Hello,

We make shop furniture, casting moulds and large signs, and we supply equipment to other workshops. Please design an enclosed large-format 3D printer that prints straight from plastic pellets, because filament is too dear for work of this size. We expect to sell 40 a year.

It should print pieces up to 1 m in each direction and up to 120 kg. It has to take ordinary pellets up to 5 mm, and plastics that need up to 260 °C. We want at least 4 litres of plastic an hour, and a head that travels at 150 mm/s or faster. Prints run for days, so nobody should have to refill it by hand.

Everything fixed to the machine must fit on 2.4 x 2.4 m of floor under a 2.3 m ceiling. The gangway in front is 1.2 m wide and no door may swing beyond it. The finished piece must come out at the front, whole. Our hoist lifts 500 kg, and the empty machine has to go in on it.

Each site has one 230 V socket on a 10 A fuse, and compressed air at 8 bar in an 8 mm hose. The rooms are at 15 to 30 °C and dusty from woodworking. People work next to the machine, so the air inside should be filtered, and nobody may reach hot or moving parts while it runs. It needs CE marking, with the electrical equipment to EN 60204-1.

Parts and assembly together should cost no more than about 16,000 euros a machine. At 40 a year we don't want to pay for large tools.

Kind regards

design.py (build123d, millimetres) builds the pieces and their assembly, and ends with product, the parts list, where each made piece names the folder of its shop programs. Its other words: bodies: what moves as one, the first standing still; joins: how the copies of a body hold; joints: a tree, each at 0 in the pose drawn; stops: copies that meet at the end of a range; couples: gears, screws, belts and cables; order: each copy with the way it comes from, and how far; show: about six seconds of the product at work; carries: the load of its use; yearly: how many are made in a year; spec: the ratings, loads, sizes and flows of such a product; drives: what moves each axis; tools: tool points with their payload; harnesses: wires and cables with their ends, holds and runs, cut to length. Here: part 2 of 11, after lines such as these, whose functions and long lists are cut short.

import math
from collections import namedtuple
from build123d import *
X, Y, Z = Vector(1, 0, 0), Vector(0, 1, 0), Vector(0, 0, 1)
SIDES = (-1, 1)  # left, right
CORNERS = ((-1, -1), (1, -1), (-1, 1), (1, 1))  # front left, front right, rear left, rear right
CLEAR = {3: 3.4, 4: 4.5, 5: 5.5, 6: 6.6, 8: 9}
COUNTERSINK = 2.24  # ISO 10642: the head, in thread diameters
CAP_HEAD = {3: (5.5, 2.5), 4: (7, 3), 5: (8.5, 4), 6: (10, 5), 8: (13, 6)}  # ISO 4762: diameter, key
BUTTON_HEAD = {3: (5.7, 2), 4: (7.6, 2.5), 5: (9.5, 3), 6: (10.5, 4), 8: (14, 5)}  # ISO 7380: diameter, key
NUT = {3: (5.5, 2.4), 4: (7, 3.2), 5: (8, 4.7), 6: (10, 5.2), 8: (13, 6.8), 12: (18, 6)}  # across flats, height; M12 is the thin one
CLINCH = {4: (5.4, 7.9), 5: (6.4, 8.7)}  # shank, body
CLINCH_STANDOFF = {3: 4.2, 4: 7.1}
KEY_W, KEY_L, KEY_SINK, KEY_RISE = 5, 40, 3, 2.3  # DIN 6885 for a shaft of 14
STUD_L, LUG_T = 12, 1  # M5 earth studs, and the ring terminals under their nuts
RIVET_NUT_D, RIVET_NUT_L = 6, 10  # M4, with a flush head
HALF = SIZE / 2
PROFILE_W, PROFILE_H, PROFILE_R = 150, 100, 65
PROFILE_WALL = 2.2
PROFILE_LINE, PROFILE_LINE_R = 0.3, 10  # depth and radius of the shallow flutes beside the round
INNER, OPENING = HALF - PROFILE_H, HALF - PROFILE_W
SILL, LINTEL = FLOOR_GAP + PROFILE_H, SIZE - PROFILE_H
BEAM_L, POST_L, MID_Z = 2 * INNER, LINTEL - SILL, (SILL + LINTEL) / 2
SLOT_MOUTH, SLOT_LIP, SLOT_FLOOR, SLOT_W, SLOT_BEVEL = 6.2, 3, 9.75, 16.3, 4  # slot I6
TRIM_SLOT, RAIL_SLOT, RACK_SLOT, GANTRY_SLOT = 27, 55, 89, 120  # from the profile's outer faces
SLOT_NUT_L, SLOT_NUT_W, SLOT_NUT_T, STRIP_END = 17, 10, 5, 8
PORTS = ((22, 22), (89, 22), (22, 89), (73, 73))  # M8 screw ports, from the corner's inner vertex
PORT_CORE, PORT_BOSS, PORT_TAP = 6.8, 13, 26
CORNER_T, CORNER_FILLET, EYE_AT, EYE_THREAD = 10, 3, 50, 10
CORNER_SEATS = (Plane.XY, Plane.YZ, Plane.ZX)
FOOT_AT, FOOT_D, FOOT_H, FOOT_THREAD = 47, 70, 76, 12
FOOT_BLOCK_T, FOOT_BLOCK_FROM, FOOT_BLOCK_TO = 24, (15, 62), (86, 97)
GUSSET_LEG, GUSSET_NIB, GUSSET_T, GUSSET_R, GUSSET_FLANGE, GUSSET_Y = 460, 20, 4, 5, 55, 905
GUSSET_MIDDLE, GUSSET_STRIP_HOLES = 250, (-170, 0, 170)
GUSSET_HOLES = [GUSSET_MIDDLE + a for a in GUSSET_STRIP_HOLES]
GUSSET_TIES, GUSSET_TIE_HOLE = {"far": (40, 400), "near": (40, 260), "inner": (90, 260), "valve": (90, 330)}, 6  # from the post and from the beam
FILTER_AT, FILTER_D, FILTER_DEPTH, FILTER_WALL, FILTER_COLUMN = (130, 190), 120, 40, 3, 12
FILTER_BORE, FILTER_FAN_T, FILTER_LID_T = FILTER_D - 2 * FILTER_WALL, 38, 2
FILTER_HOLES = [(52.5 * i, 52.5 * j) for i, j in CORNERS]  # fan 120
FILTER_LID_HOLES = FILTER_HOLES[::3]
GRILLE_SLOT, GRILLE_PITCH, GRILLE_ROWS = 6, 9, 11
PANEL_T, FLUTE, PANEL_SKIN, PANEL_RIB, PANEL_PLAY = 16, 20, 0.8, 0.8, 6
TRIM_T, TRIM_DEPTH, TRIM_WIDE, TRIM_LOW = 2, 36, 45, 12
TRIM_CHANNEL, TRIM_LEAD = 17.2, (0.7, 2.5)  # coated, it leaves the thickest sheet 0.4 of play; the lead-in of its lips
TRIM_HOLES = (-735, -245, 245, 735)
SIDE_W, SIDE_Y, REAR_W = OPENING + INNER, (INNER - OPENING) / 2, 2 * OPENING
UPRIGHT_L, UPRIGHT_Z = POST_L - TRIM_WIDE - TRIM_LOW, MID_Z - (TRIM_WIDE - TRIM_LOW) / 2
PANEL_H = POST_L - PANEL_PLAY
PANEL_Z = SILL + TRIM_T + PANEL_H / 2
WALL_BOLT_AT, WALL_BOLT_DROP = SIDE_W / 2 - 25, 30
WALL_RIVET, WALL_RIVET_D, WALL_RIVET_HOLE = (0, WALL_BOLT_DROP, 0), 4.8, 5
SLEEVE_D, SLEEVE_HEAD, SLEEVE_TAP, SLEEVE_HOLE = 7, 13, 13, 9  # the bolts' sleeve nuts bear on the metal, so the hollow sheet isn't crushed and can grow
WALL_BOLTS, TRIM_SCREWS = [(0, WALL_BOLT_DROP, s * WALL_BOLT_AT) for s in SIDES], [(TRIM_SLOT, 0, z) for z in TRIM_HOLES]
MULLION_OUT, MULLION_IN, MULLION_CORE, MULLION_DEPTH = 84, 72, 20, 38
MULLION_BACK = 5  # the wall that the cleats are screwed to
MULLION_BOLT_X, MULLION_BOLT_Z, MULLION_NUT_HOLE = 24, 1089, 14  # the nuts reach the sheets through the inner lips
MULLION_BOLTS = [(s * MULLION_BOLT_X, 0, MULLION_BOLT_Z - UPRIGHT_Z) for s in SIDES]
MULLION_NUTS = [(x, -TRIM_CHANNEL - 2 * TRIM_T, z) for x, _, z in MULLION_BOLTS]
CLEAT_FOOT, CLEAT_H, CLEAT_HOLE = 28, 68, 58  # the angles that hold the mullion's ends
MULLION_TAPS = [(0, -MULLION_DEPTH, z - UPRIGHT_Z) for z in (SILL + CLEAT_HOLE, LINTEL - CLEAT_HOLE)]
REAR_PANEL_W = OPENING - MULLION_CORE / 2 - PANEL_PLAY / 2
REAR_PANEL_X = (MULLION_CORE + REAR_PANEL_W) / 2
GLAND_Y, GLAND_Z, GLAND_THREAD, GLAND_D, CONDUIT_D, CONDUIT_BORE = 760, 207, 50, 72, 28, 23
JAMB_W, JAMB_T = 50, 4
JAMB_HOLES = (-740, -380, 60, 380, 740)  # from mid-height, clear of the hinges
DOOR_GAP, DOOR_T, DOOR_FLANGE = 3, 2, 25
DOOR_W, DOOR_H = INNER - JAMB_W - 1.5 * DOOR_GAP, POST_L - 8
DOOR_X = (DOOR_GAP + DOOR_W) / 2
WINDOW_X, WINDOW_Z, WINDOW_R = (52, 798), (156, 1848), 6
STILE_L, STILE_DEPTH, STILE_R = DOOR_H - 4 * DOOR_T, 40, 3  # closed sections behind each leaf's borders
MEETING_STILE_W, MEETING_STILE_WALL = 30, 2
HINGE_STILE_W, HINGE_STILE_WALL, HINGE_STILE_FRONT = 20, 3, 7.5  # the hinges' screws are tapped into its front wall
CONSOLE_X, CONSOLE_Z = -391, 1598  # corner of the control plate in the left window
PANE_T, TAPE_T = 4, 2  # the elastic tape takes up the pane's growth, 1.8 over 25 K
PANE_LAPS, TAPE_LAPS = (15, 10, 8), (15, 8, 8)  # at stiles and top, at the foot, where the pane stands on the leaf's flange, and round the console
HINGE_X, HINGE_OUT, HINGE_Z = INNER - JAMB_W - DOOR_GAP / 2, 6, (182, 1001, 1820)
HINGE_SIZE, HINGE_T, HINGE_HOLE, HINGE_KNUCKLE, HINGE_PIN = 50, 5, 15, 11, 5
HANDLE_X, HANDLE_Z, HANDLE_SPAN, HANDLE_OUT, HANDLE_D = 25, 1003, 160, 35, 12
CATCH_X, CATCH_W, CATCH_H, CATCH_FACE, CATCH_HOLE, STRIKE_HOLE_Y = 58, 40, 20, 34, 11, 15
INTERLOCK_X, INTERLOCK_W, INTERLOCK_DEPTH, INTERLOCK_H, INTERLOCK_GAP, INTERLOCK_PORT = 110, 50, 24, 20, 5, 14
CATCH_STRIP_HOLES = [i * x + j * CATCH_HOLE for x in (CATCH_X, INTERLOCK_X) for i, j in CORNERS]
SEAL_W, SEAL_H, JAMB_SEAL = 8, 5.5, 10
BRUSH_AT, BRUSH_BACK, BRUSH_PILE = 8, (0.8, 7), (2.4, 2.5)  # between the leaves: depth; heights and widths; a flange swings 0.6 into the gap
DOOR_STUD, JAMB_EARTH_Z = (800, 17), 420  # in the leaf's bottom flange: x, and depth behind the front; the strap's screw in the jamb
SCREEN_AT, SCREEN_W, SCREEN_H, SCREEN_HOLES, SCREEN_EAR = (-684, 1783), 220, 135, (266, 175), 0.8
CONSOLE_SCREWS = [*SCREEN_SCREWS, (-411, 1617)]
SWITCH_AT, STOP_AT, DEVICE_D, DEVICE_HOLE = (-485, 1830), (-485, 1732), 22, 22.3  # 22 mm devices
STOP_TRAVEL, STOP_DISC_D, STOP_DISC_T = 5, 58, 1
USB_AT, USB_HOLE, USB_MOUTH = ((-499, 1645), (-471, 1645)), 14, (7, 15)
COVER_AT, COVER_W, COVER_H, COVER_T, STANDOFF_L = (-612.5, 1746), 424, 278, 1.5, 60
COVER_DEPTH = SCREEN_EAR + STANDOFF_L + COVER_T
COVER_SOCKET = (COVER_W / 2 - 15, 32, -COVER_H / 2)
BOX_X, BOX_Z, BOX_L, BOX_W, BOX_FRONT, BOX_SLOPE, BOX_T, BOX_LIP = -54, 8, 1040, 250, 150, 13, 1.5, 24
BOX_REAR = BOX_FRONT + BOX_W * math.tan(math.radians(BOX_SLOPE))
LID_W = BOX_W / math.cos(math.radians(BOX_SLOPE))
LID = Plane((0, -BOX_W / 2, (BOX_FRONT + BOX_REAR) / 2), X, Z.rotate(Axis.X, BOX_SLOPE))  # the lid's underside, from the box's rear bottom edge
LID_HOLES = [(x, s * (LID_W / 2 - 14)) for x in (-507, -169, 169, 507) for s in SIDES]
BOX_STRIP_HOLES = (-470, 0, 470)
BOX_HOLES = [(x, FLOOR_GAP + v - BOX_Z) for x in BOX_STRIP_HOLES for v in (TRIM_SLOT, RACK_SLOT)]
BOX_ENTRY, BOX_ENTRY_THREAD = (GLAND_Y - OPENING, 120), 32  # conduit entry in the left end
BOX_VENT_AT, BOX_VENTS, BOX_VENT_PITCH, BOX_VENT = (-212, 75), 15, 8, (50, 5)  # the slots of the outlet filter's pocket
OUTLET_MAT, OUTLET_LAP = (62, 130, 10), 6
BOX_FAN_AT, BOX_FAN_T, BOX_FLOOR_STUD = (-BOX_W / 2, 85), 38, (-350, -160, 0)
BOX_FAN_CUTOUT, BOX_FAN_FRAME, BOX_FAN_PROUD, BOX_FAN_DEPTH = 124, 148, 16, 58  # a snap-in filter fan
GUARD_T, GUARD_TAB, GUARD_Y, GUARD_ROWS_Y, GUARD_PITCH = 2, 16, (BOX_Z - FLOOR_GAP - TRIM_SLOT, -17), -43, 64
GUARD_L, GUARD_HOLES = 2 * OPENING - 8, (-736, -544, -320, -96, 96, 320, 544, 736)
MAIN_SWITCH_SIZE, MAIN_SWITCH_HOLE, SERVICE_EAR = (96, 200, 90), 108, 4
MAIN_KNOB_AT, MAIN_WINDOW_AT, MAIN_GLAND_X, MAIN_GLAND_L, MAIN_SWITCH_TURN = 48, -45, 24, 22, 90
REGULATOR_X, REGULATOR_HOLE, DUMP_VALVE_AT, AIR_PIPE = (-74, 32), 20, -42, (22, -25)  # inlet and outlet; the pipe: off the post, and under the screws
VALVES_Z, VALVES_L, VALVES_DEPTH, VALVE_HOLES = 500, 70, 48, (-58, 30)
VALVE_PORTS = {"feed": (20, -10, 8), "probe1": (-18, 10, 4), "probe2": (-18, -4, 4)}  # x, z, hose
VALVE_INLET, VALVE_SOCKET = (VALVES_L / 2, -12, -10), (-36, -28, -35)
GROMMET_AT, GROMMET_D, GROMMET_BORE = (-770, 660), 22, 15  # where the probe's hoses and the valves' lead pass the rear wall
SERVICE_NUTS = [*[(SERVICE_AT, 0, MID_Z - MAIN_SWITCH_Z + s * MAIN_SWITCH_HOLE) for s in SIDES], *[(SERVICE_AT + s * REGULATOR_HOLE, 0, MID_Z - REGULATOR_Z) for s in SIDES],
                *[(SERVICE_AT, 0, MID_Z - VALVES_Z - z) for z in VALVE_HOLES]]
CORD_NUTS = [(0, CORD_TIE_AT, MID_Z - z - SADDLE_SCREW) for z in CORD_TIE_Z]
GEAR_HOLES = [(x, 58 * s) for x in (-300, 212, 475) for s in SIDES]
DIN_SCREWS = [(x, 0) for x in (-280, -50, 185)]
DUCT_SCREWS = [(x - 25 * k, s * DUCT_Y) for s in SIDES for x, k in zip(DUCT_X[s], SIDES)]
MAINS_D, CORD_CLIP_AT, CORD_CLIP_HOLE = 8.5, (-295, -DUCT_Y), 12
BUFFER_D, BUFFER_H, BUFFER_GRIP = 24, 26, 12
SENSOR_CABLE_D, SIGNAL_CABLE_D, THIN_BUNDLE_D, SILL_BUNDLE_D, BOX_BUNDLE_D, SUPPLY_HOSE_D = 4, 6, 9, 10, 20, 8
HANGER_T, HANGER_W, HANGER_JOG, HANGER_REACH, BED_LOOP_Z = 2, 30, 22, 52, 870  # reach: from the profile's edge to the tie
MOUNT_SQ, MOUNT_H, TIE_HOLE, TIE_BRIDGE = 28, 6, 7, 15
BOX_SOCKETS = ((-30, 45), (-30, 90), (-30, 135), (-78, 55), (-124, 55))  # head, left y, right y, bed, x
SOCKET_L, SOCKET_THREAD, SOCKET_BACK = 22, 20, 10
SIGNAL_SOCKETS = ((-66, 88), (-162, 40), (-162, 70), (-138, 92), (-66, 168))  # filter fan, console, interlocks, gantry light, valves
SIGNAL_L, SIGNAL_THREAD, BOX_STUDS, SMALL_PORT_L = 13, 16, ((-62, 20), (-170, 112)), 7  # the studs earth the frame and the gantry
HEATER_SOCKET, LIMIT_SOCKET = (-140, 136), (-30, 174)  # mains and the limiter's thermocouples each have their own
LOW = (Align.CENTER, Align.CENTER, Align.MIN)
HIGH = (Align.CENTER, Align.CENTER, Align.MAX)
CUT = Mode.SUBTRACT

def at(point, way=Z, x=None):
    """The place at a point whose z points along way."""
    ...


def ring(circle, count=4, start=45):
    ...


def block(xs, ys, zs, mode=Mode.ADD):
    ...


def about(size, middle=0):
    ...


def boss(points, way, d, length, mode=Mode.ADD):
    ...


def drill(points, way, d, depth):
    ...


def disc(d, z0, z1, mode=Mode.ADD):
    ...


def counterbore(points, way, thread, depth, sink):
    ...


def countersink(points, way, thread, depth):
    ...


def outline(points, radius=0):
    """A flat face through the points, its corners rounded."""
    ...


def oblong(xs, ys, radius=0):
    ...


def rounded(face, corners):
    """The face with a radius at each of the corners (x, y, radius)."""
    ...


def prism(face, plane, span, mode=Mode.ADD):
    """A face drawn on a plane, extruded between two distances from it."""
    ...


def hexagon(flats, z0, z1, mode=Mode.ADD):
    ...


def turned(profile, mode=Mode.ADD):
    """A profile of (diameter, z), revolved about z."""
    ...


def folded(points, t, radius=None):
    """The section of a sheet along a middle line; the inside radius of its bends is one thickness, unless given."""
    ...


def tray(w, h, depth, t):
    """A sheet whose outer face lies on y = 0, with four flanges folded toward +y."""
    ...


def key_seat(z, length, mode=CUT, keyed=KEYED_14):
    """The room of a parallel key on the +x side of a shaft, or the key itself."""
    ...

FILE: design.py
def hollow_section(outer, wall, slots, ports, core, boss_d):
    """An extrusion's section. slots: (x, y, angle of the face's normal); ports: (x, y, angle and length of the stem to the wall)."""
    w, m = SLOT_W / 2, SLOT_MOUTH / 2
    half = [(1, m), (-SLOT_LIP, m), (-SLOT_LIP, w), (SLOT_BEVEL - SLOT_FLOOR, w), (-SLOT_FLOOR, w - SLOT_BEVEL)]
    around = [(0, w + wall), (SLOT_BEVEL - SLOT_FLOOR - 0.4 * wall, w + wall), (-SLOT_FLOOR - wall, w - SLOT_BEVEL + 0.4 * wall)]
    slot, slot_wall = [outline(side + [(a, -b) for a, b in side[::-1]]) for side in (half, around)]
    slot_places = [Location((x, y, 0), angle) for x, y, angle in slots]
    with BuildSketch() as section:
        add(outer)
        offset(outer, amount=-wall, kind=Kind.INTERSECTION, mode=CUT)
        with Locations(*slot_places):
            add(slot_wall)
        for x, y, angle, stem in ports:
            with Locations(Location((x, y, 0), angle)):
                Circle(boss_d / 2)
                Rectangle(stem, 2 * wall, align=(Align.MIN, Align.CENTER))
                Circle(core / 2, mode=CUT)
                Rectangle(boss_d / 2 + 1, core / 2, align=(Align.MAX, Align.CENTER), mode=CUT)
        with Locations(*slot_places):
            add(slot, mode=CUT)
    return section.sketch


# ======== Standard parts ========
def screw_sizes(name):
    standard, size = name.split()
    return standard, *(int(n) for n in size[1:].split("x"))


def make_screw(name):
    standard, d, length = screw_sizes(name)
    shank = [(0, -length), (0.78 * d, -length), (d, 0.11 * d - length)]
    with BuildPart() as screw:
        if standard == "ISO4762":
            head, key = CAP_HEAD[d]
            turned([*shank, (d, 0), (head, 0), (head, 0.9 * d), (0.9 * head, d), (0, d)])
            hexagon(key, 0.45 * d, d, CUT)
        elif standard == "ISO7380":
            head, key = BUTTON_HEAD[d]
            turned([*shank, (d, 0), (head, 0), (head, 0.08 * d), (0.9 * head, 0.22 * d), (1.25 * key, 0.55 * d), (0, 0.55 * d)])
            hexagon(key, 0.2 * d, d, CUT)
        elif standard == "ISO10642":
            turned([*shank, (d, -0.62 * d), (COUNTERSINK * d, 0), (0, 0)])
            hexagon(BUTTON_HEAD[d][1], -0.44 * d, 0, CUT)
        else:
            turned([*shank, (d, 0), (0, 0)])
            if standard == "ISO4026":
                hexagon(d / 2, -d / 2, 0, CUT)
    return screw.part


def make_nut(d):
    with BuildPart() as nut:
        hexagon(NUT[d][0], 0, NUT[d][1])
        disc(d, 0, NUT[d][1], CUT)
    return nut.part


def make_ring(bore, outside, height):
    with BuildPart() as washer:
        disc(outside, 0, height)
        disc(bore, 0, height, CUT)
    return washer.part


def make_clinch_nut(d):
    shank, body = CLINCH[d]
    with BuildPart() as nut:
        turned([(d, -0.9), (shank, -0.9), (shank, 0), (body, 0), (body, 2), (d, 2)])
    return nut.part


def make_insert():
    with BuildPart() as insert:
        turned([(4, -8), (5, -8), (5, 0), (4, 0)])
    return insert.part


def make_rivet_nut():  # as set, its bulge behind the profile's wall
    with BuildPart() as nut:
        disc(RIVET_NUT_D, -RIVET_NUT_L, 0)
        disc(RIVET_NUT_D + 2, -PROFILE_WALL - 1.5, -PROFILE_WALL)
        disc(4, -RIVET_NUT_L, 0, CUT)
    return nut.part


def make_sleeve_nut():  # z = 0 under its head
    with BuildPart() as nut:
        turned([(5, -PANEL_T), (SLEEVE_D, -PANEL_T), (SLEEVE_D, 0), (SLEEVE_HEAD, 0), (SLEEVE_HEAD, 1.5), (SLEEVE_HEAD - 1, 2), (0, 2), (0, SLEEVE_TAP - PANEL_T), (5, SLEEVE_TAP - PANEL_T)])
        hexagon(4, -1, 2, CUT)
    return nut.part


def make_wall_rivet():  # as set, its bulge in a flute, behind the sheet's outer skin
    d, grip = WALL_RIVET_HOLE, TRIM_T + PANEL_SKIN
    with BuildPart() as rivet:
        turned([(3, -grip - 4), (WALL_RIVET_D, -grip - 4), (7, -grip - 1.5), (7, -grip), (d, -grip), (d, 0), (9.5, 0), (9.5, 0.4), (7, 1.2), (3, 1.5)])
    return rivet.part


def make_slot_nut():  # its ribs and its spring ball left off
    with BuildPart() as nut:
        Box(SLOT_NUT_L, SLOT_NUT_W, SLOT_NUT_T, align=HIGH)
        disc(5, -SLOT_NUT_T, 0, CUT)
    return nut.part


def strip_span(holes, foot=None):
    return min(holes) - STRIP_END if foot is None else foot, max(holes) + STRIP_END


def nut_strip(holes, foot=None):
    """A flat bar for slot I6, tapped M5. In a post it goes on to a foot, which stands on the frame's base and so sets the height of its holes."""
    block(strip_span(holes, foot), about(SLOT_NUT_W), (-SLOT_NUT_T, 0))
    drill([(x, 0, 0) for x in holes], -Z, 5, SLOT_NUT_T)


def make_earth_stud():
    with BuildPart() as stud:
        turned([(0, 0), (5, 0), (5, STUD_L - 0.6), (3.8, STUD_L), (0, STUD_L)])
    return stud.part


def make_thumb_screw():  # DIN 464 M4 x 8
    with BuildPart() as screw:
        turned([(0, -8), (4, -8), (4, 0), (8, 0), (8, 6), (16, 6), (16, 9.5), (0, 9.5)])
    return screw.part


def make_key(keyed):
    with BuildPart() as key:
        key_seat(0, KEY_L, Mode.ADD, keyed)
    return key.part


# ======== Frame ========
def frame_section():
    outer = rounded(oblong((0, PROFILE_W), (0, PROFILE_H)), [(0, 0, PROFILE_R)])
    slots = [(u, PROFILE_H, 90) for u in (TRIM_SLOT, RAIL_SLOT, RACK_SLOT, GANTRY_SLOT)] + [(PROFILE_W, v, 0) for v in (TRIM_SLOT, RAIL_SLOT, RACK_SLOT)]
    ports = [(PROFILE_H - a, PROFILE_H - c, angle, stem) for (a, c), angle, stem in zip(PORTS, (60, 180, 270, 225), (13, 10, 10, 10))]
    with BuildSketch() as section:
        add(hollow_section(outer, PROFILE_WALL, slots, ports, PORT_CORE, PORT_BOSS))
        outside = PROFILE_LINE - PROFILE_LINE_R
        with Locations((outside, PROFILE_R + 3), (PROFILE_R + 3, outside), (PROFILE_H - 3, outside)):
            Circle(PROFILE_LINE_R, mode=CUT)
    return section.sketch


def tap_ports(length):
    for s in SIDES:
        drill([(PROFILE_H - a, PROFILE_H - c, s * length / 2) for a, c in PORTS], Z * -s, 8, PORT_TAP)


def make_beam():
    mitre = PROFILE_W - PROFILE_H
    with BuildPart() as beam:
        extrude(frame_section(), amount=BEAM_L / 2, both=True)
        tap_ports(BEAM_L)
        for s in SIDES:  # the inner edges of two beams meet in a mitre
            prism(outline([(PROFILE_H, s * INNER), (PROFILE_W, s * INNER), (PROFILE_W, s * (INNER - mitre))]), Plane.XZ, (-PROFILE_H, 0), CUT)
    return beam.part


def make_post():
    with BuildPart() as post:
        extrude(frame_section(), amount=POST_L / 2, both=True)
        tap_ports(POST_L)
    return post.part


def make_service_post():
    with BuildPart() as post:
        add(make_post())
        drill(SERVICE_NUTS, Y, RIVET_NUT_D, PROFILE_WALL)
        drill(CORD_NUTS, X, RIVET_NUT_D, PROFILE_WALL)
    return post.part


def corner_plate(stock=0):
    return rounded(oblong((-stock, PROFILE_H), (-stock, PROFILE_H)), [(PROFILE_H, PROFILE_H, PROFILE_R)])


def corner_casting(stock=0):
    """Three plates that meet at the origin; stock lies on the faces that seat on the profiles."""
    with BuildPart() as casting:
        for plane in CORNER_SEATS:
            prism(corner_plate(stock), plane, (-stock, CORNER_T))
        fillet(casting.edges().filter_by(lambda edge: edge.distance_to((CORNER_T,) * 3) < 0.01), CORNER_FILLET)
    return casting.part


def make_corner():
    with BuildPart() as corner:
        add(corner_casting())
        for plane in CORNER_SEATS:
            drill([plane.from_local_coords(p) for p in PORTS], plane.z_dir, CLEAR[8], CORNER_T)
        drill([(EYE_AT, EYE_AT, 0)], Z, EYE_THREAD, CORNER_T)
    return corner.part


def foot_block_outline():
    with BuildSketch() as side:
        add(corner_plate())
        add(oblong(*zip(FOOT_BLOCK_FROM, FOOT_BLOCK_TO)), mode=Mode.INTERSECT)
    return side.face()


def make_foot_block():
    with BuildPart() as foot_block:
        prism(foot_block_outline(), Plane.XY, about(FOOT_BLOCK_T))
        drill([(a, c, -FOOT_BLOCK_T / 2) for a, c in PORTS[2:]], Z, CLEAR[8], FOOT_BLOCK_T)
        drill([(FOOT_AT, 0, 0)], Y, FOOT_THREAD, PROFILE_H)
    return foot_block.part


def make_foot():
    with BuildPart() as foot:
        turned([(0, 0), (FOOT_D, 0), (FOOT_D, 5), (FOOT_D - 8, 8), (22, 12), (12, 12), (12, FOOT_H), (0, FOOT_H)])
        hexagon(14, 12, 19)
    return foot.part


def make_eye_bolt():  # DIN 580 M10
    with BuildPart() as bolt:
        turned([(0, -17), (10, -17), (10, 0), (25, 0), (25, 4), (6, 8), (0, 8)])
        with Locations(at((0, 0, 23), Y)):
            Torus(17.5, 5)
    return bolt.part


def make_gusset():
    bend = GUSSET_R + GUSSET_T
    flange = folded([(GUSSET_T / 2, GUSSET_FLANGE), (GUSSET_T / 2, GUSSET_T / 2), (GUSSET_NIB, GUSSET_T / 2)], GUSSET_T, GUSSET_R)
    row = HALF - RAIL_SLOT - GUSSET_Y
    with BuildPart() as gusset:
        prism(outline([(bend, GUSSET_NIB), (GUSSET_NIB, bend), (GUSSET_LEG, bend), (GUSSET_LEG, GUSSET_NIB), (GUSSET_NIB, GUSSET_LEG), (bend, GUSSET_LEG)]), Plane.XY, (0, GUSSET_T))
        prism(flange, Plane.YZ, (GUSSET_NIB, GUSSET_LEG))
        prism(flange, Plane.XZ, (-GUSSET_LEG, -GUSSET_NIB))
        drill([(a, 0, row) for a in GUSSET_HOLES], Y, CLEAR[5], GUSSET_T)
        drill([(0, a, row) for a in GUSSET_HOLES], X, CLEAR[5], GUSSET_T)
        drill([(*hole, 0) for out, up in GUSSET_TIES.values() for a in about(TIE_BRIDGE, out) for hole in ((a, up), (up, a))], Z, GUSSET_TIE_HOLE, GUSSET_T)
    return gusset.part


def guard_holes(length):
    return GUARD_HOLES if length == GUARD_L else about(length - 48)


def make_floor_guard(length, opening=None):  # z = 0 on the beam; the chamber breathes through its slots
    with BuildPart() as guard:
        block(about(length), GUARD_Y, (0, GUARD_T))
        for x in guard_holes(length):
            block(about(GUARD_TAB, x), (GUARD_Y[0], GUARD_TAB / 2), (0, GUARD_T))
        with BuildSketch():
            with Locations((0, GUARD_ROWS_Y)):
                with GridLocations(GUARD_PITCH, BOX_VENT_PITCH, int(length // GUARD_PITCH), 3):
                    SlotOverall(*BOX_VENT)
        extrude(amount=GUARD_T, mode=CUT)
        if opening:
            block(opening, (GUARD_Y[0], -TRIM_SLOT), (0, GUARD_T), CUT)
        drill([(x, 0, 0) for x in guard_holes(length)], Z, CLEAR[5], GUARD_T)
    return guard.part


def make_gusset_nut_strip():
    with BuildPart() as strip:
        nut_strip(GUSSET_STRIP_HOLES)
    return strip.part


POST_STRIP_HOLES = [*[s * (POST_L / 2 - a) for s in SIDES for a in GUSSET_HOLES], BED_LOOP_Z - MID_Z]


def make_post_nut_strip():  # for both gussets of a rear post, and the frame hanger
    with BuildPart() as strip:
        nut_strip(POST_STRIP_HOLES, SILL - MID_Z)
    return strip.part


# ======== Fume filter: a fan behind the gusset draws the chamber's air through a drum of carbon ========
def make_filter_gusset():
    with BuildPart() as gusset:
        add(make_gusset())
        drill([(*FILTER_AT, 0)], Z, FILTER_BORE, GUSSET_T)
        drill([(FILTER_AT[0] + x, FILTER_AT[1] + y, 0) for x, y in FILTER_HOLES], Z, CLEAR[4], GUSSET_T)
    return gusset.part


def grille(t):
    """Slots that fill the bore of a fan 120."""
    with BuildSketch() as slots:
        for k in range(GRILLE_ROWS):
            y = (k - (GRILLE_ROWS - 1) / 2) * GRILLE_PITCH
            with Locations((0, y)):
                SlotCenterToCenter(2 * math.sqrt((FILTER_BORE / 2 - GRILLE_SLOT) ** 2 - y ** 2), GRILLE_SLOT)
    extrude(slots.sketch, amount=t, mode=CUT)


def make_filter_drum():  # z = 0 on the gusset
    with BuildPart() as drum:
        disc(FILTER_D, 0, FILTER_DEPTH)
        boss([(x, y, 0) for x, y in FILTER_HOLES], Z, FILTER_COLUMN, FILTER_DEPTH)
        with PolarLocations(0, 2, 45, 180):  # ribs to the columns
            Box(2 * math.hypot(*FILTER_HOLES[0]), FILTER_WALL, FILTER_DEPTH, align=LOW)
        disc(FILTER_BORE, FILTER_WALL, FILTER_DEPTH, CUT)
        grille(FILTER_WALL)
        drill([(x, y, 0) for x, y in FILTER_HOLES], Z, 5, FILTER_DEPTH)
    return drum.part


def make_filter_lid():
    with BuildPart() as lid:
        prism(oblong(about(FILTER_D), about(FILTER_D), FILTER_D / 2 + FILTER_HOLES[0][0]), Plane.XY, (0, FILTER_LID_T))
        grille(FILTER_LID_T)
        drill([(x, y, 0) for x, y in FILTER_LID_HOLES], Z, CLEAR[4], FILTER_LID_T)
    return lid.part


def make_carbon_bag():
    with BuildPart() as bag:
        disc(FILTER_BORE, FILTER_WALL, FILTER_DEPTH)
        fillet(bag.edges().filter_by(GeomType.CIRCLE), 3)
    return bag.part


# ======== Walls and roof ========
def trim_section(face):
    """A glazing channel with a screw flange: x runs inward from the outside, y into the opening."""
    inner, (ease, lead) = TRIM_T + TRIM_CHANNEL, TRIM_LEAD
    return outline([(0, 0), (TRIM_DEPTH, 0), (TRIM_DEPTH, TRIM_T), (inner + TRIM_T, TRIM_T), (inner + TRIM_T, TRIM_LOW), (inner + ease, TRIM_LOW), (inner, TRIM_LOW - lead), (inner, TRIM_T),
                    (TRIM_T, TRIM_T), (TRIM_T, face - lead), (TRIM_T - ease, face), (0, face)])


def trim(length, face):
    prism(trim_section(face), Plane.XY, about(length))
    drill(TRIM_SCREWS, Y, CLEAR[5], TRIM_T)


def make_side_head_trim():
    with BuildPart() as strip:
        trim(SIDE_W, TRIM_WIDE)
        drill(WALL_BOLTS, X, CLEAR[5], TRIM_T)
        drill([WALL_RIVET], X, WALL_RIVET_HOLE, TRIM_T)
    return strip.part


def make_side_sill_trim():
    with BuildPart() as strip:
        trim(SIDE_W, TRIM_LOW)
    return strip.part


def make_rear_head_trim():
    with BuildPart() as strip:
        trim(REAR_W, TRIM_WIDE)
    return strip.part


def make_rear_sill_trim():
    with BuildPart() as strip:
        trim(REAR_W, TRIM_LOW)
    return strip.part


def make_upright_trim():
    with BuildPart() as strip:
        trim(UPRIGHT_L, TRIM_WIDE)
    return strip.part


def make_roof_trim():
    with BuildPart() as strip:
        trim(REAR_W, TRIM_LOW)
        for s in SIDES:
            prism(outline([(0, s * OPENING), (TRIM_LOW, s * OPENING), (TRIM_LOW, s * (OPENING - TRIM_LOW))]), Plane.YZ, (0, TRIM_DEPTH), CUT)
    return strip.part


def make_trim_nut_strip():
    with BuildPart() as strip:
        nut_strip(TRIM_HOLES)
    return strip.part


def make_upright_nut_strip():
    with BuildPart() as strip:
        nut_strip(TRIM_HOLES, SILL - UPRIGHT_Z)
    return strip.part


def mullion_section():
    ease, lead = TRIM_LEAD
    with BuildSketch() as section:
        for width, back, way in ((MULLION_OUT, 0, -1), (MULLION_IN, -TRIM_CHANNEL - 2 * TRIM_T, 1)):
            lip = [(width / 2, back), (width / 2, back + way * (TRIM_T - ease)), (width / 2 - lead, back + way * TRIM_T)]
            add(outline(lip + [(-x, y) for x, y in lip[::-1]]))
        add(oblong(about(MULLION_CORE), (-MULLION_DEPTH, 0)))
        add(oblong(about(MULLION_CORE - 2 * TRIM_T), (MULLION_BACK - MULLION_DEPTH, -TRIM_T)), mode=CUT)
    return section.sketch


def make_mullion():
    with BuildPart() as mullion:
        extrude(mullion_section(), amount=UPRIGHT_L / 2, both=True)
        drill(MULLION_BOLTS, -Y, CLEAR[5], TRIM_T)
        drill(MULLION_NUTS, Y, MULLION_NUT_HOLE, TRIM_T)
        drill(MULLION_TAPS, Y, 4, MULLION_BACK)
    return mullion.part


def make_mullion_cleat():  # z = 0 on the beam, x = 0 on the mullion
    half = HANGER_T / 2
    with BuildPart() as cleat:
        prism(folded([(CLEAT_FOOT, half), (half, half), (half, CLEAT_H)], HANGER_T), Plane.XZ, about(MULLION_CORE))
        drill([(RAIL_SLOT - MULLION_DEPTH, 0, 0)], Z, CLEAR[5], HANGER_T)
        drill([(0, 0, CLEAT_HOLE)], X, CLEAR[4], HANGER_T)
    return cleat.part


def twin_wall(width, height):
    """Twin-wall sheet about the origin, its flutes along x."""
    Box(width, height, PANEL_T)
    with GridLocations(1, FLUTE, 1, int(height // (2 * FLUTE)) * 2):
        Box(width, FLUTE - PANEL_RIB, PANEL_T - 2 * PANEL_SKIN, mode=CUT)


def make_right_wall():
    with BuildPart() as wall:
        twin_wall(SIDE_W - PANEL_PLAY, PANEL_H)
        drill([(s * WALL_BOLT_AT, LINTEL - WALL_BOLT_DROP - PANEL_Z, -PANEL_T / 2) for s in SIDES], Z, SLEEVE_HOLE, PANEL_T)
        drill([(0, LINTEL - WALL_BOLT_DROP - PANEL_Z, -PANEL_T / 2)], Z, WALL_RIVET_HOLE, PANEL_T)
    return wall.part


def make_left_wall():
    with BuildPart() as wall:
        add(make_right_wall())
        drill([(GLAND_Y - SIDE_Y, GLAND_Z - PANEL_Z, -PANEL_T / 2)], Z, GLAND_THREAD + 0.5, PANEL_T)
    return wall.part


def make_rear_wall():
    with BuildPart() as wall:
        twin_wall(REAR_PANEL_W, PANEL_H)
        drill([(MULLION_BOLT_X - REAR_PANEL_X, MULLION_BOLT_Z - PANEL_Z, -PANEL_T / 2)], Z, SLEEVE_HOLE, PANEL_T)
    return wall.part


def make_rear_left_wall():
    with BuildPart() as wall:
        add(make_rear_wall())
        drill([(-GROMMET_AT[0] - REAR_PANEL_X, GROMMET_AT[1] - PANEL_Z, -PANEL_T / 2)], Z, GROMMET_D, PANEL_T)
    return wall.part


def make_wall_grommet():
    with BuildPart() as grommet:
        disc(GROMMET_D + 6, *about(PANEL_T + 5))
        disc(GROMMET_BORE, *about(PANEL_T + 5), CUT)
        groove((GROMMET_D, GROMMET_D + 6), about(PANEL_T))
    return grommet.part


def make_roof():
    with BuildPart() as roof:
        twin_wall(REAR_W - PANEL_PLAY, REAR_W - PANEL_PLAY)
    return roof.part


def make_wall_gland():  # z = 0 on the wall's inner face
    with BuildPart() as gland:
        turned([(CONDUIT_BORE, -24), (GLAND_THREAD, -24), (GLAND_THREAD, 0), (GLAND_D, 0), (GLAND_D, 18), (GLAND_D - 8, 22), (CONDUIT_D, 22), (CONDUIT_D, 0), (CONDUIT_BORE, 0)])
        drill([(x, y, 4) for x, y in ring(GLAND_D + 3, 12)], Z, 9, 18)
    return gland.part


def make_box_gland():  # z = 0 on the box's outer face
    with BuildPart() as gland:
        turned([(CONDUIT_BORE, -10), (BOX_ENTRY_THREAD, -10), (BOX_ENTRY_THREAD, 0), (42, 0), (42, 22), (CONDUIT_D, 22), (CONDUIT_D, 0), (CONDUIT_BORE, 0)])
    return gland.part


def make_lock_nut(thread, flats, height):
    with BuildPart() as nut:
        hexagon(flats, 0, height)
        disc(thread, 0, height, CUT)
    return nut.part


def make_conduit():  # from the wall's gland to the box's; drawn smooth
    run, drop = HALF - TRIM_T - PANEL_T + BOX_X - BOX_L / 2 - BOX_T, BOX_Z + BOX_ENTRY[1] - GLAND_Z
    with BuildPart() as conduit:
        with BuildLine() as way:
            FilletPolyline((0, 0, 0), (0.5 * run, 0, 0), (0.8 * run, 0, drop), (run, 0, drop), radius=4 * CONDUIT_D)
        with BuildSketch(Plane.YZ):
            Circle(CONDUIT_D / 2)
            Circle(CONDUIT_BORE / 2, mode=CUT)
        sweep(path=way.line)
    return conduit.part


# ======== Doors and console ========
def hinge_holes(x):
    return [(x, z + s * HINGE_HOLE) for z in HINGE_Z for s in SIDES]


JAMB_STRIP_HOLES = (JAMB_EARTH_Z - MID_Z, *JAMB_HOLES)
JAMB_SCREWS = [(0, TRIM_SLOT, z) for z in JAMB_STRIP_HOLES]
JAMB_NUTS = [(x - INNER, 0, z - MID_Z) for x, z in hinge_holes(HINGE_X + HINGE_HOLE)]


def make_right_jamb():  # an angle; the origin is on its outer corner
    with BuildPart() as jamb:
        block((-JAMB_W, 0), (0, JAMB_T), about(POST_L))
        block((-JAMB_T, 0), (0, JAMB_W), about(POST_L))
        drill(JAMB_SCREWS, -X, CLEAR[5], JAMB_T)
        drill(JAMB_NUTS, Y, CLINCH[5][0], JAMB_T)
    return jamb.part


def make_left_jamb():
    with BuildPart() as jamb:
        add(make_right_jamb())
        mirror(about=Plane.YZ, mode=Mode.REPLACE)
    return jamb.part


def make_jamb_nut_strip():
    with BuildPart() as strip:
        nut_strip(JAMB_STRIP_HOLES, SILL - MID_Z)
    return strip.part


def on_leaf(side, points, depth=0):
    """Points (x, z) of the machine's front, so deep behind a leaf's outer face."""
    return [(x - side * DOOR_X, depth, z - MID_Z) for x, z in points]


def leaf_hinge_holes(side, depth=0):
    return on_leaf(side, hinge_holes(side * (HINGE_X - HINGE_HOLE)), depth)


def handle_holes(side, depth=0):
    return on_leaf(side, [(side * HANDLE_X, z) for z in about(HANDLE_SPAN, HANDLE_Z)], depth)


def window(side, lap=0, foot=0, console=0):
    near, far, low, high = side * (WINDOW_X[0] - lap), side * (WINDOW_X[1] + lap), WINDOW_Z[0] - foot, WINDOW_Z[1] + lap
    top = [(far, high)] if side > 0 else [(far, CONSOLE_Z + console), (CONSOLE_X - console, CONSOLE_Z + console), (CONSOLE_X - console, high)]
    return outline([(x, z) for x, _, z in on_leaf(side, [(near, low), (far, low), *top, (near, high)])], WINDOW_R)


def door_leaf(side):
    tray(DOOR_W, DOOR_H, DOOR_FLANGE, DOOR_T)
    prism(window(side), Plane.XZ, (-DOOR_T, 0), CUT)
    drill(leaf_hinge_holes(side) + handle_holes(side), Y, CLEAR[5], DOOR_T)
    for s in SIDES:
        drill([(side * (CATCH_X - DOOR_X) + k * CATCH_HOLE, STRIKE_HOLE_Y, s * DOOR_H / 2) for k in SIDES], Z * -s, CLEAR[4], DOOR_T)
    drill([(side * (INTERLOCK_X - DOOR_X) + k * CATCH_HOLE, STRIKE_HOLE_Y, DOOR_H / 2) for k in SIDES], -Z, CLEAR[4], DOOR_T)
    drill([(side * (DOOR_STUD[0] - DOOR_X), DOOR_STUD[1], -DOOR_H / 2)], Z, 5, DOOR_T)


def make_right_door():
    with BuildPart() as door:
        door_leaf(1)
    return door.part


def make_left_door():
    with BuildPart() as door:
        door_leaf(-1)
        with Locations(*on_leaf(-1, [SCREEN_AT])):
            Box(SCREEN_W + 1, 2 * DOOR_T, SCREEN_H + 1, mode=CUT)
        with Locations(*on_leaf(-1, USB_AT)):
            Box(USB_MOUTH[0], 2 * DOOR_T, USB_MOUTH[1], mode=CUT)
        drill(on_leaf(-1, [(x, z + s * USB_HOLE) for x, z in USB_AT for s in SIDES]), Y, CLEAR[3], DOOR_T)
        drill(on_leaf(-1, CONSOLE_SCREWS), Y, CLEAR[4], DOOR_T)
        drill(on_leaf(-1, [SWITCH_AT, STOP_AT]), Y, DEVICE_HOLE, DOOR_T)
    return door.part


def stile_middle(edge, width):
    """A stile lies in the fold at a leaf's left or right edge."""
    return Vector(edge * (DOOR_W / 2 - DOOR_T - width / 2), DOOR_T + STILE_DEPTH / 2)


def stile_section(width, wall, front):
    with BuildSketch() as section:
        RectangleRounded(width, STILE_DEPTH, STILE_R)
        add(oblong(about(width - 2 * wall), (front - STILE_DEPTH / 2, STILE_DEPTH / 2 - wall), 1), mode=CUT)
    return section.sketch


def meeting_stile(side):
    prism(Pos(stile_middle(-side, MEETING_STILE_W)) * stile_section(MEETING_STILE_W, MEETING_STILE_WALL, MEETING_STILE_WALL), Plane.XY, about(STILE_L))
    counterbore(handle_holes(side, DOOR_T + STILE_DEPTH), -Y, 5, STILE_DEPTH, MEETING_STILE_WALL)


def hinge_stile(side):
    prism(Pos(stile_middle(side, HINGE_STILE_W)) * stile_section(HINGE_STILE_W, HINGE_STILE_WALL, HINGE_STILE_FRONT), Plane.XY, about(STILE_L))
    drill(leaf_hinge_holes(side, DOOR_T), Y, 5, HINGE_STILE_FRONT)


def make_left_meeting_stile():
    with BuildPart() as stile:
        meeting_stile(-1)
    return stile.part


def make_right_meeting_stile():
    with BuildPart() as stile:
        meeting_stile(1)
    return stile.part


def make_left_hinge_stile():
    with BuildPart() as stile:
        hinge_stile(-1)
    return stile.part


def make_right_hinge_stile():
    with BuildPart() as stile:
        hinge_stile(1)
    return stile.part


def make_right_pane():
    with BuildPart() as pane:
        extrude(window(1, *PANE_LAPS), amount=PANE_T)
    return pane.part


def make_left_pane():
    with BuildPart() as pane:
        extrude(window(-1, *PANE_LAPS), amount=PANE_T)
    return pane.part


def make_pane_tape(side):
    with BuildPart() as tape:
        extrude(window(side, *TAPE_LAPS), amount=TAPE_T)
        extrude(window(side), amount=TAPE_T, mode=CUT)
    return tape.part


def hinge_leaf(side, knuckles):
    front = HINGE_OUT - HINGE_T
    prism(oblong((side * (HINGE_KNUCKLE / 2 + 0.5), side * HINGE_SIZE / 2), about(HINGE_SIZE), 2), Plane.XZ, (-HINGE_OUT, -front))
    for span in knuckles:
        disc(HINGE_KNUCKLE, *span)
        block((0, side * HINGE_KNUCKLE), (front, HINGE_OUT), span)
    countersink([(side * HINGE_HOLE, front, s * HINGE_HOLE) for s in SIDES], Y, 5, HINGE_T)


def make_hinge_frame_leaf():
    with BuildPart() as leaf:
        hinge_leaf(1, [(-HINGE_SIZE / 2, -HINGE_SIZE / 4), (HINGE_SIZE / 4, HINGE_SIZE / 2)])
        disc(HINGE_PIN, *about(HINGE_SIZE))
    return leaf.part


def make_hinge_door_leaf():
    with BuildPart() as leaf:
        hinge_leaf(-1, [about(HINGE_SIZE / 2 - 0.2)])
        disc(HINGE_PIN + 0.1, *about(HINGE_SIZE), CUT)
    return leaf.part


def make_handle():
    a, b = about(HANDLE_SPAN)
    with BuildPart() as handle:
        with BuildLine() as bow:
            FilletPolyline((a, 0, 0), (a, 0, HANDLE_OUT), (b, 0, HANDLE_OUT), (b, 0, 0), radius=HANDLE_D + 2)
        with BuildSketch():
            with Locations((a, 0)):
                Circle(HANDLE_D / 2)
        sweep(path=bow.line)
        drill([(a, 0, 0), (b, 0, 0)], Z, 5, 12)
    return handle.part

def make_catch():  # seats on a beam at z = 0; x runs inward from the slot's middle
    with BuildPart() as catch:
        prism(oblong((CATCH_FACE - RAIL_SLOT, 9), about(CATCH_W), 2), Plane.XY, (0, CATCH_H))
        counterbore([(0, s * CATCH_HOLE, CATCH_H) for s in SIDES], -Z, 5, CATCH_H, CATCH_H - BUFFER_GRIP)
    return catch.part


def make_catch_nut_strip():  # for two catches and two interlocks
    with BuildPart() as strip:
        nut_strip(CATCH_STRIP_HOLES)
    return strip.part


STRIKE_HOLES, STRIKE_COLLAR = [(STRIKE_HOLE_Y, s * CATCH_HOLE, 0) for s in SIDES], 4


def make_strike():  # seats inside the leaf's flange at z = 0; x runs inward from the leaf's face
    with BuildPart() as strike:
        prism(folded([(9, 1), (CATCH_FACE - 1, 1), (CATCH_FACE - 1, 14)], 2), Plane.XZ, about(CATCH_W - 4))
        boss(STRIKE_HOLES, Z, 6, STRIKE_COLLAR)
        drill(STRIKE_HOLES, Z, 4, STRIKE_COLLAR)
    return strike.part


INTERLOCK_SOCKETS = [(INTERLOCK_DEPTH / 2, s * INTERLOCK_PORT, INTERLOCK_H / 2) for s in SIDES]


def make_interlock():  # seats on the beam at z = 0, over the slot; its plug, and the socket for the next switch, look toward +x
    with BuildPart() as switch:
        prism(oblong(about(INTERLOCK_DEPTH), about(INTERLOCK_W), 3), Plane.XY, (0, INTERLOCK_H))
        boss(INTERLOCK_SOCKETS[:1], X, 8, SMALL_PORT_L)
        boss(INTERLOCK_SOCKETS[1:], X, 11, SMALL_PORT_L)
        drill(INTERLOCK_SOCKETS[1:], X, 8, SMALL_PORT_L)
        boss(INTERLOCK_SOCKETS[1:], X, 5, SMALL_PORT_L)
        counterbore([(0, s * CATCH_HOLE, INTERLOCK_H) for s in SIDES], -Z, 5, INTERLOCK_H, INTERLOCK_H - BUFFER_GRIP)
    return switch.part


def make_bridging_plug():  # ends the chain of door switches: it joins the last one's two safety inputs to 24 V
    with BuildPart() as plug:
        turned([(5.4, 1), (8, 1), (8, SMALL_PORT_L), (11, SMALL_PORT_L), (11, 15), (9, 15), (9, 28), (0, 28), (0, SMALL_PORT_L + 1), (5.4, SMALL_PORT_L + 1)])
    return plug.part


def make_interlock_tag():  # seats as a strike does
    with BuildPart() as tag:
        prism(oblong((8, RAIL_SLOT - INTERLOCK_DEPTH / 2 - INTERLOCK_GAP), about(INTERLOCK_W), 3), Plane.XY, (0, 14))
        drill(STRIKE_HOLES, Z, 4, 10)
    return tag.part


def make_door_seal():  # along x; its foot lies in slot I6, and the leaves' flanges close against its -y side
    near = DOOR_FLANGE - TRIM_SLOT
    with BuildPart() as seal:
        with BuildSketch(Plane.YZ):
            add(oblong((near, near + SEAL_W), (0, SEAL_H), 1))
            add(oblong(about(SLOT_MOUTH), (-SLOT_LIP, 0)))
            add(oblong(about(SLOT_NUT_W), (-SLOT_LIP - 1.5, -SLOT_LIP)))
            add(oblong((near + 1, near + SEAL_W - 1), (1, SEAL_H - 1), 1), mode=CUT)
        extrude(amount=INNER - JAMB_T, both=True)
    return seal.part


def make_jamb_seal():
    with BuildPart() as strip:
        Box(JAMB_SEAL, JAMB_SEAL, DOOR_H - 4 * DOOR_T)
    return strip.part


def make_meeting_seal():  # a brush; its back lies on x = 0
    with BuildPart() as brush:
        for high, wide in (BRUSH_BACK, BRUSH_PILE):
            block((-high, 0), about(wide), about(DOOR_H - 4 * DOOR_T))
    return brush.part


def make_screen():  # z = 0 on the leaf's inner face
    with BuildPart() as screen:
        block(about(SCREEN_W), about(SCREEN_H), (0, DOOR_T))
        block(about(SCREEN_HOLES[0] + 10), about(SCREEN_HOLES[1] + 10), (-SCREEN_EAR, 0))
        block(about(SCREEN_W + 20), about(SCREEN_H + 20), (-28, 0))
        drill([(i * SCREEN_HOLES[0] / 2, j * SCREEN_HOLES[1] / 2, 0) for i, j in CORNERS], -Z, CLEAR[4], SCREEN_EAR)
    return screen.part


def make_switch_body():
    with BuildPart() as body:
        prism(oblong(about(30), about(46), 3), Plane.XY, (0, 10))
        disc(DEVICE_D, -13, 0)
    return body.part


def make_switch_key():
    with BuildPart() as key:
        prism(oblong(about(24), about(19), 2), Plane.XY, (0, 4))
    return key.part


def make_stop_body():
    with BuildPart() as body:
        turned([(0, -13), (DEVICE_D, -13), (DEVICE_D, 0), (29.5, 0), (29.5, 11), (18.2, 11), (18.2, 0), (0, 0)])
    return body.part


def make_stop_head():
    with BuildPart() as head:
        disc(40, 22, 36)
        fillet(head.edges().group_by(Axis.Z)[-1], 8)
        disc(18, STOP_TRAVEL, 22)
    return head.part


def make_contact_block():  # clips on the end of a 22 mm device
    with BuildPart() as contacts:
        block(about(29.5), about(29.5), (-19, -13))
        for s in SIDES:
            block(about(9.7, 5 * s), about(38), (-47, -19))
    return contacts.part


def make_usb_socket():  # z = 0 on the leaf's inner face
    with BuildPart() as socket:
        prism(oblong(about(11), about(38), 4), Plane.XY, (-8, 0))
        block(about(11), about(19), (-30, 0))
        block(about(5.2), about(12.6), (-10, 0), CUT)
        drill([(0, s * USB_HOLE, 0) for s in SIDES], -Z, 3, 8)
    return socket.part


def make_standoff():
    with BuildPart() as standoff:
        hexagon(7, 0, STANDOFF_L)
        disc(4, 0, 10, CUT)
        disc(4, STANDOFF_L - 10, STANDOFF_L, CUT)
    return standoff.part


def make_console_cover():  # its back lies on y = 0, and it is fitted turned about z
    with BuildPart() as cover:
        tray(COVER_W, COVER_H, COVER_DEPTH - 0.3, COVER_T)
        drill([(COVER_AT[0] - x, 0, z - COVER_AT[1]) for x, z in CONSOLE_SCREWS], Y, CLEAR[4], COVER_T)
        drill([COVER_SOCKET], Z, SIGNAL_THREAD + 0.5, COVER_T)
    return cover.part


# ======== Electronics box: the origin is the middle of its rear bottom edge ========
def make_box_body():
    half, slope = BOX_T / 2, math.radians(BOX_SLOPE)
    lip = BOX_LIP * math.cos(slope)

    def under_lid(y):
        return y, BOX_REAR + y * math.tan(slope) - half / math.cos(slope)

    with BuildPart() as body:
        prism(folded([under_lid(lip - BOX_W), under_lid(half - BOX_W), (half - BOX_W, half), (-half, half), under_lid(-half), under_lid(-lip)], BOX_T), Plane.YZ, about(BOX_L))
        drill([LID.from_local_coords(p) for p in LID_HOLES], -LID.z_dir, CLINCH[4][0], BOX_T)
        drill([(x, 0, z) for x, z in BOX_HOLES], -Y, CLEAR[5], BOX_T)
        drill([(x, y - BOX_W / 2, 0) for x, y in GEAR_HOLES], Z, CLINCH_STANDOFF[4], BOX_T)
        drill([BOX_FLOOR_STUD], Z, 5, BOX_T)
    return body.part


def box_end_outline():
    return outline([(0, 0), (0, BOX_REAR), (-BOX_W, BOX_FRONT), (-BOX_W, 0)], 2 * BOX_T)


def make_right_box_end():
    with BuildPart() as end:
        extrude(box_end_outline(), amount=BOX_T)
        block(*[about(BOX_FAN_CUTOUT, middle) for middle in BOX_FAN_AT], (0, BOX_T), CUT)
    return end.part


def make_left_box_end():
    with BuildPart() as end:
        with BuildSketch():
            add(box_end_outline())
            with Locations(BOX_VENT_AT):
                RectangleRounded(*[side - 2 * OUTLET_LAP for side in OUTLET_MAT[:2]], 3, mode=CUT)
        extrude(amount=BOX_T)
        drill([(*BOX_ENTRY, 0)], Z, BOX_ENTRY_THREAD + 0.5, BOX_T)
        drill([(y, z, 0) for y, z in (*BOX_SOCKETS, HEATER_SOCKET)], Z, SOCKET_THREAD + 0.5, BOX_T)
        drill([(y, z, 0) for y, z in (*SIGNAL_SOCKETS, LIMIT_SOCKET)], Z, SIGNAL_THREAD + 0.5, BOX_T)
        drill([(y, z, 0) for y, z in BOX_STUDS], Z, 5, BOX_T)
    return end.part


def make_outlet_pocket():  # z = 0 on the box's end; the mat slides in from above
    (width, height, depth), half = OUTLET_MAT, BOX_T / 2
    side, low, face = width / 2 + half, -height / 2 - half, depth + half
    with BuildPart() as pocket:
        prism(folded([(-side, 0), (-side, face), (side, face), (side, 0)], BOX_T), Plane.XZ, about(height - 2 * BOX_T))
        prism(folded([(low, 0), (low, face), (0, face)], BOX_T), Plane.YZ, about(width - 4 * BOX_T))
        with BuildSketch(Plane.XY.offset(depth)):
            with GridLocations(1, BOX_VENT_PITCH, 1, BOX_VENTS):
                SlotOverall(*BOX_VENT)
        extrude(amount=BOX_T, mode=CUT)
    return pocket.part


def make_outlet_mat():
    with BuildPart() as mat:
        Box(*OUTLET_MAT, align=LOW)
        fillet(mat.edges().group_by(Axis.Z)[-1], BOX_T)
    return mat.part


def make_box_fan():  # z = 0 on the end's inner face; it blows toward +z; the mat behind its louvres left off
    body, front = BOX_FAN_CUTOUT - 0.2, -BOX_T - BOX_FAN_PROUD
    with BuildPart() as unit:
        prism(oblong(about(BOX_FAN_FRAME), about(BOX_FAN_FRAME), 4), Plane.XY, (front, -BOX_T))
        block(about(body), about(body), (-BOX_T, BOX_FAN_DEPTH - BOX_FAN_T))
        with PolarLocations(0, 2, 0, 180):  # the catches
            Box(BOX_FAN_CUTOUT + 1.2, 30, 3, align=LOW)
        block(about(FILTER_BORE + 4), about(FILTER_BORE + 4), (front + 3, BOX_FAN_DEPTH - BOX_FAN_T - 2), CUT)
        disc(FILTER_BORE, 0, BOX_FAN_DEPTH, CUT)
        with Locations((0, 0, front)):
            with GridLocations(GRILLE_PITCH, 1, GRILLE_ROWS + 2, 1):
                Box(GRILLE_SLOT, FILTER_BORE, 3, align=LOW, mode=CUT)
        add(at((0, 0, BOX_FAN_DEPTH), -Z, X) * make_fan(FILTER_D, BOX_FAN_T, FILTER_BORE, FILTER_HOLES, 4))
    return unit.part


def make_box_lid():
    with BuildPart() as lid:
        prism(oblong(about(BOX_L + 2 * BOX_T), about(LID_W), 2), Plane.XY, (0, BOX_T))
        drill([(x, y, 0) for x, y in LID_HOLES], Z, CLEAR[4], BOX_T)
    return lid.part


def make_box_nut_strip():
    with BuildPart() as strip:
        nut_strip(BOX_STRIP_HOLES)
    return strip.part


MAIN_GLANDS = [(s * MAIN_GLAND_X, -MAIN_SWITCH_SIZE[1] / 2 - MAIN_GLAND_L, 20) for s in SIDES]  # their mouths: in, out


def make_main_switch():  # its back on z = 0, y upward; the breaker stands behind a flap under the knob
    width, height, depth = MAIN_SWITCH_SIZE
    with BuildPart() as switch:
        prism(oblong(about(width), about(height), 8), Plane.XY, (0, depth))
        fillet(switch.edges().group_by(Axis.Z)[-1], 4)
        prism(oblong(about(30), about(2 * MAIN_SWITCH_HOLE + 16), 6), Plane.XY, (0, SERVICE_EAR))
        prism(oblong(about(66), about(66, MAIN_KNOB_AT), 6), Plane.XY, (depth, depth + 4))
        prism(oblong(about(56), about(64, MAIN_WINDOW_AT), 4), Plane.XY, (depth, depth + 12))
        boss(MAIN_GLANDS, Y, 22, MAIN_GLAND_L)
        drill([(0, MAIN_KNOB_AT, depth - 16)], Z, 10.1, 20)
        drill([(0, s * MAIN_SWITCH_HOLE, 0) for s in SIDES], Z, CLEAR[4], SERVICE_EAR)
    return switch.part


def make_main_knob():  # z = 0 on the switch's lid; a padlock goes through its grip
    with BuildPart() as knob:
        turned([(0, -15), (10, -15), (10, 4), (56, 4), (56, 12), (0, 12)])
        prism(oblong(about(14), about(56), 5), Plane.XY, (12, 34))
        drill([(-7, 16, 22)], X, 8, 14)
    return knob.part


def make_regulator():  # its bracket on y = 0; the air passes toward +x, through the shut-off valve first
    (out, drop), (inlet, outlet) = AIR_PIPE, REGULATOR_X
    with BuildPart() as unit:
        for x in (DUMP_VALVE_AT, 0):
            block(about(40, x), (-2 * out + 2, -SERVICE_EAR), about(30, drop))
        block(about(2 * REGULATOR_HOLE + 14), (-SERVICE_EAR, 0), (drop, 8))
        boss([(DUMP_VALVE_AT, -out, drop)], Z, 30, 32)  # lockable knob
        boss([(DUMP_VALVE_AT, -out, drop)], -Z, 14, 40)  # its exhaust
        boss([(0, -out, drop)], Z, 28, 58)  # knob
        boss([(0, -out, drop)], -Z, 34, 78)  # bowl
        boss([(0, -out, drop)], -Z, 10, 88)  # drain
        boss([(0, -out, drop)], -Y, 27, 32)  # gauge
        boss([(inlet, -out, drop)], X, 15, outlet - inlet)
        for s, x in zip(SIDES, REGULATOR_X):
            drill([(x, -out, drop)], X * -s, SUPPLY_HOSE_D, 14)
        drill([(s * REGULATOR_HOLE, 0, 0) for s in SIDES], -Y, CLEAR[4], SERVICE_EAR)
    return unit.part


def make_valve_block():  # its base on y = 0, the inlet toward +x
    with BuildPart() as valves:
        block(about(VALVES_L - 10), (-22, 0), about(40))
        block(about(16), (-SERVICE_EAR, 0), (VALVE_HOLES[0] - 7, VALVE_HOLES[1] + 7))
        boss([VALVE_INLET], -X, 15, VALVES_L / 2)
        for x in (-19, 19):
            block(about(18, x), (8 - VALVES_DEPTH, 0), (-20, 22))
            block(about(20, x), (8 - VALVES_DEPTH, -16), (-50, -20))  # coil
        for x, z, d in VALVE_PORTS.values():
            boss([(x, -VALVES_DEPTH, z)], Y, d + 6, 8)
            drill([(x, -VALVES_DEPTH, z)], Y, d, 14)
        boss([(0, -12, 10)], -X, 12, VALVES_L / 2 + 10)  # silencer
        boss([VALVE_SOCKET], X, 8, -2 * VALVE_SOCKET[0] - SMALL_PORT_L)
        drill([VALVE_INLET], -X, SUPPLY_HOSE_D, 14)
        drill([(0, 0, z) for z in VALVE_HOLES], -Y, CLEAR[4], SERVICE_EAR)
    return valves.part


# ======== Gear plate and boards: z = 0 on top of the plate ========
GEAR_TAPS = [*DIN_SCREWS, *DUCT_SCREWS, (CORD_CLIP_AT[0], CORD_CLIP_AT[1] + CORD_CLIP_HOLE)]
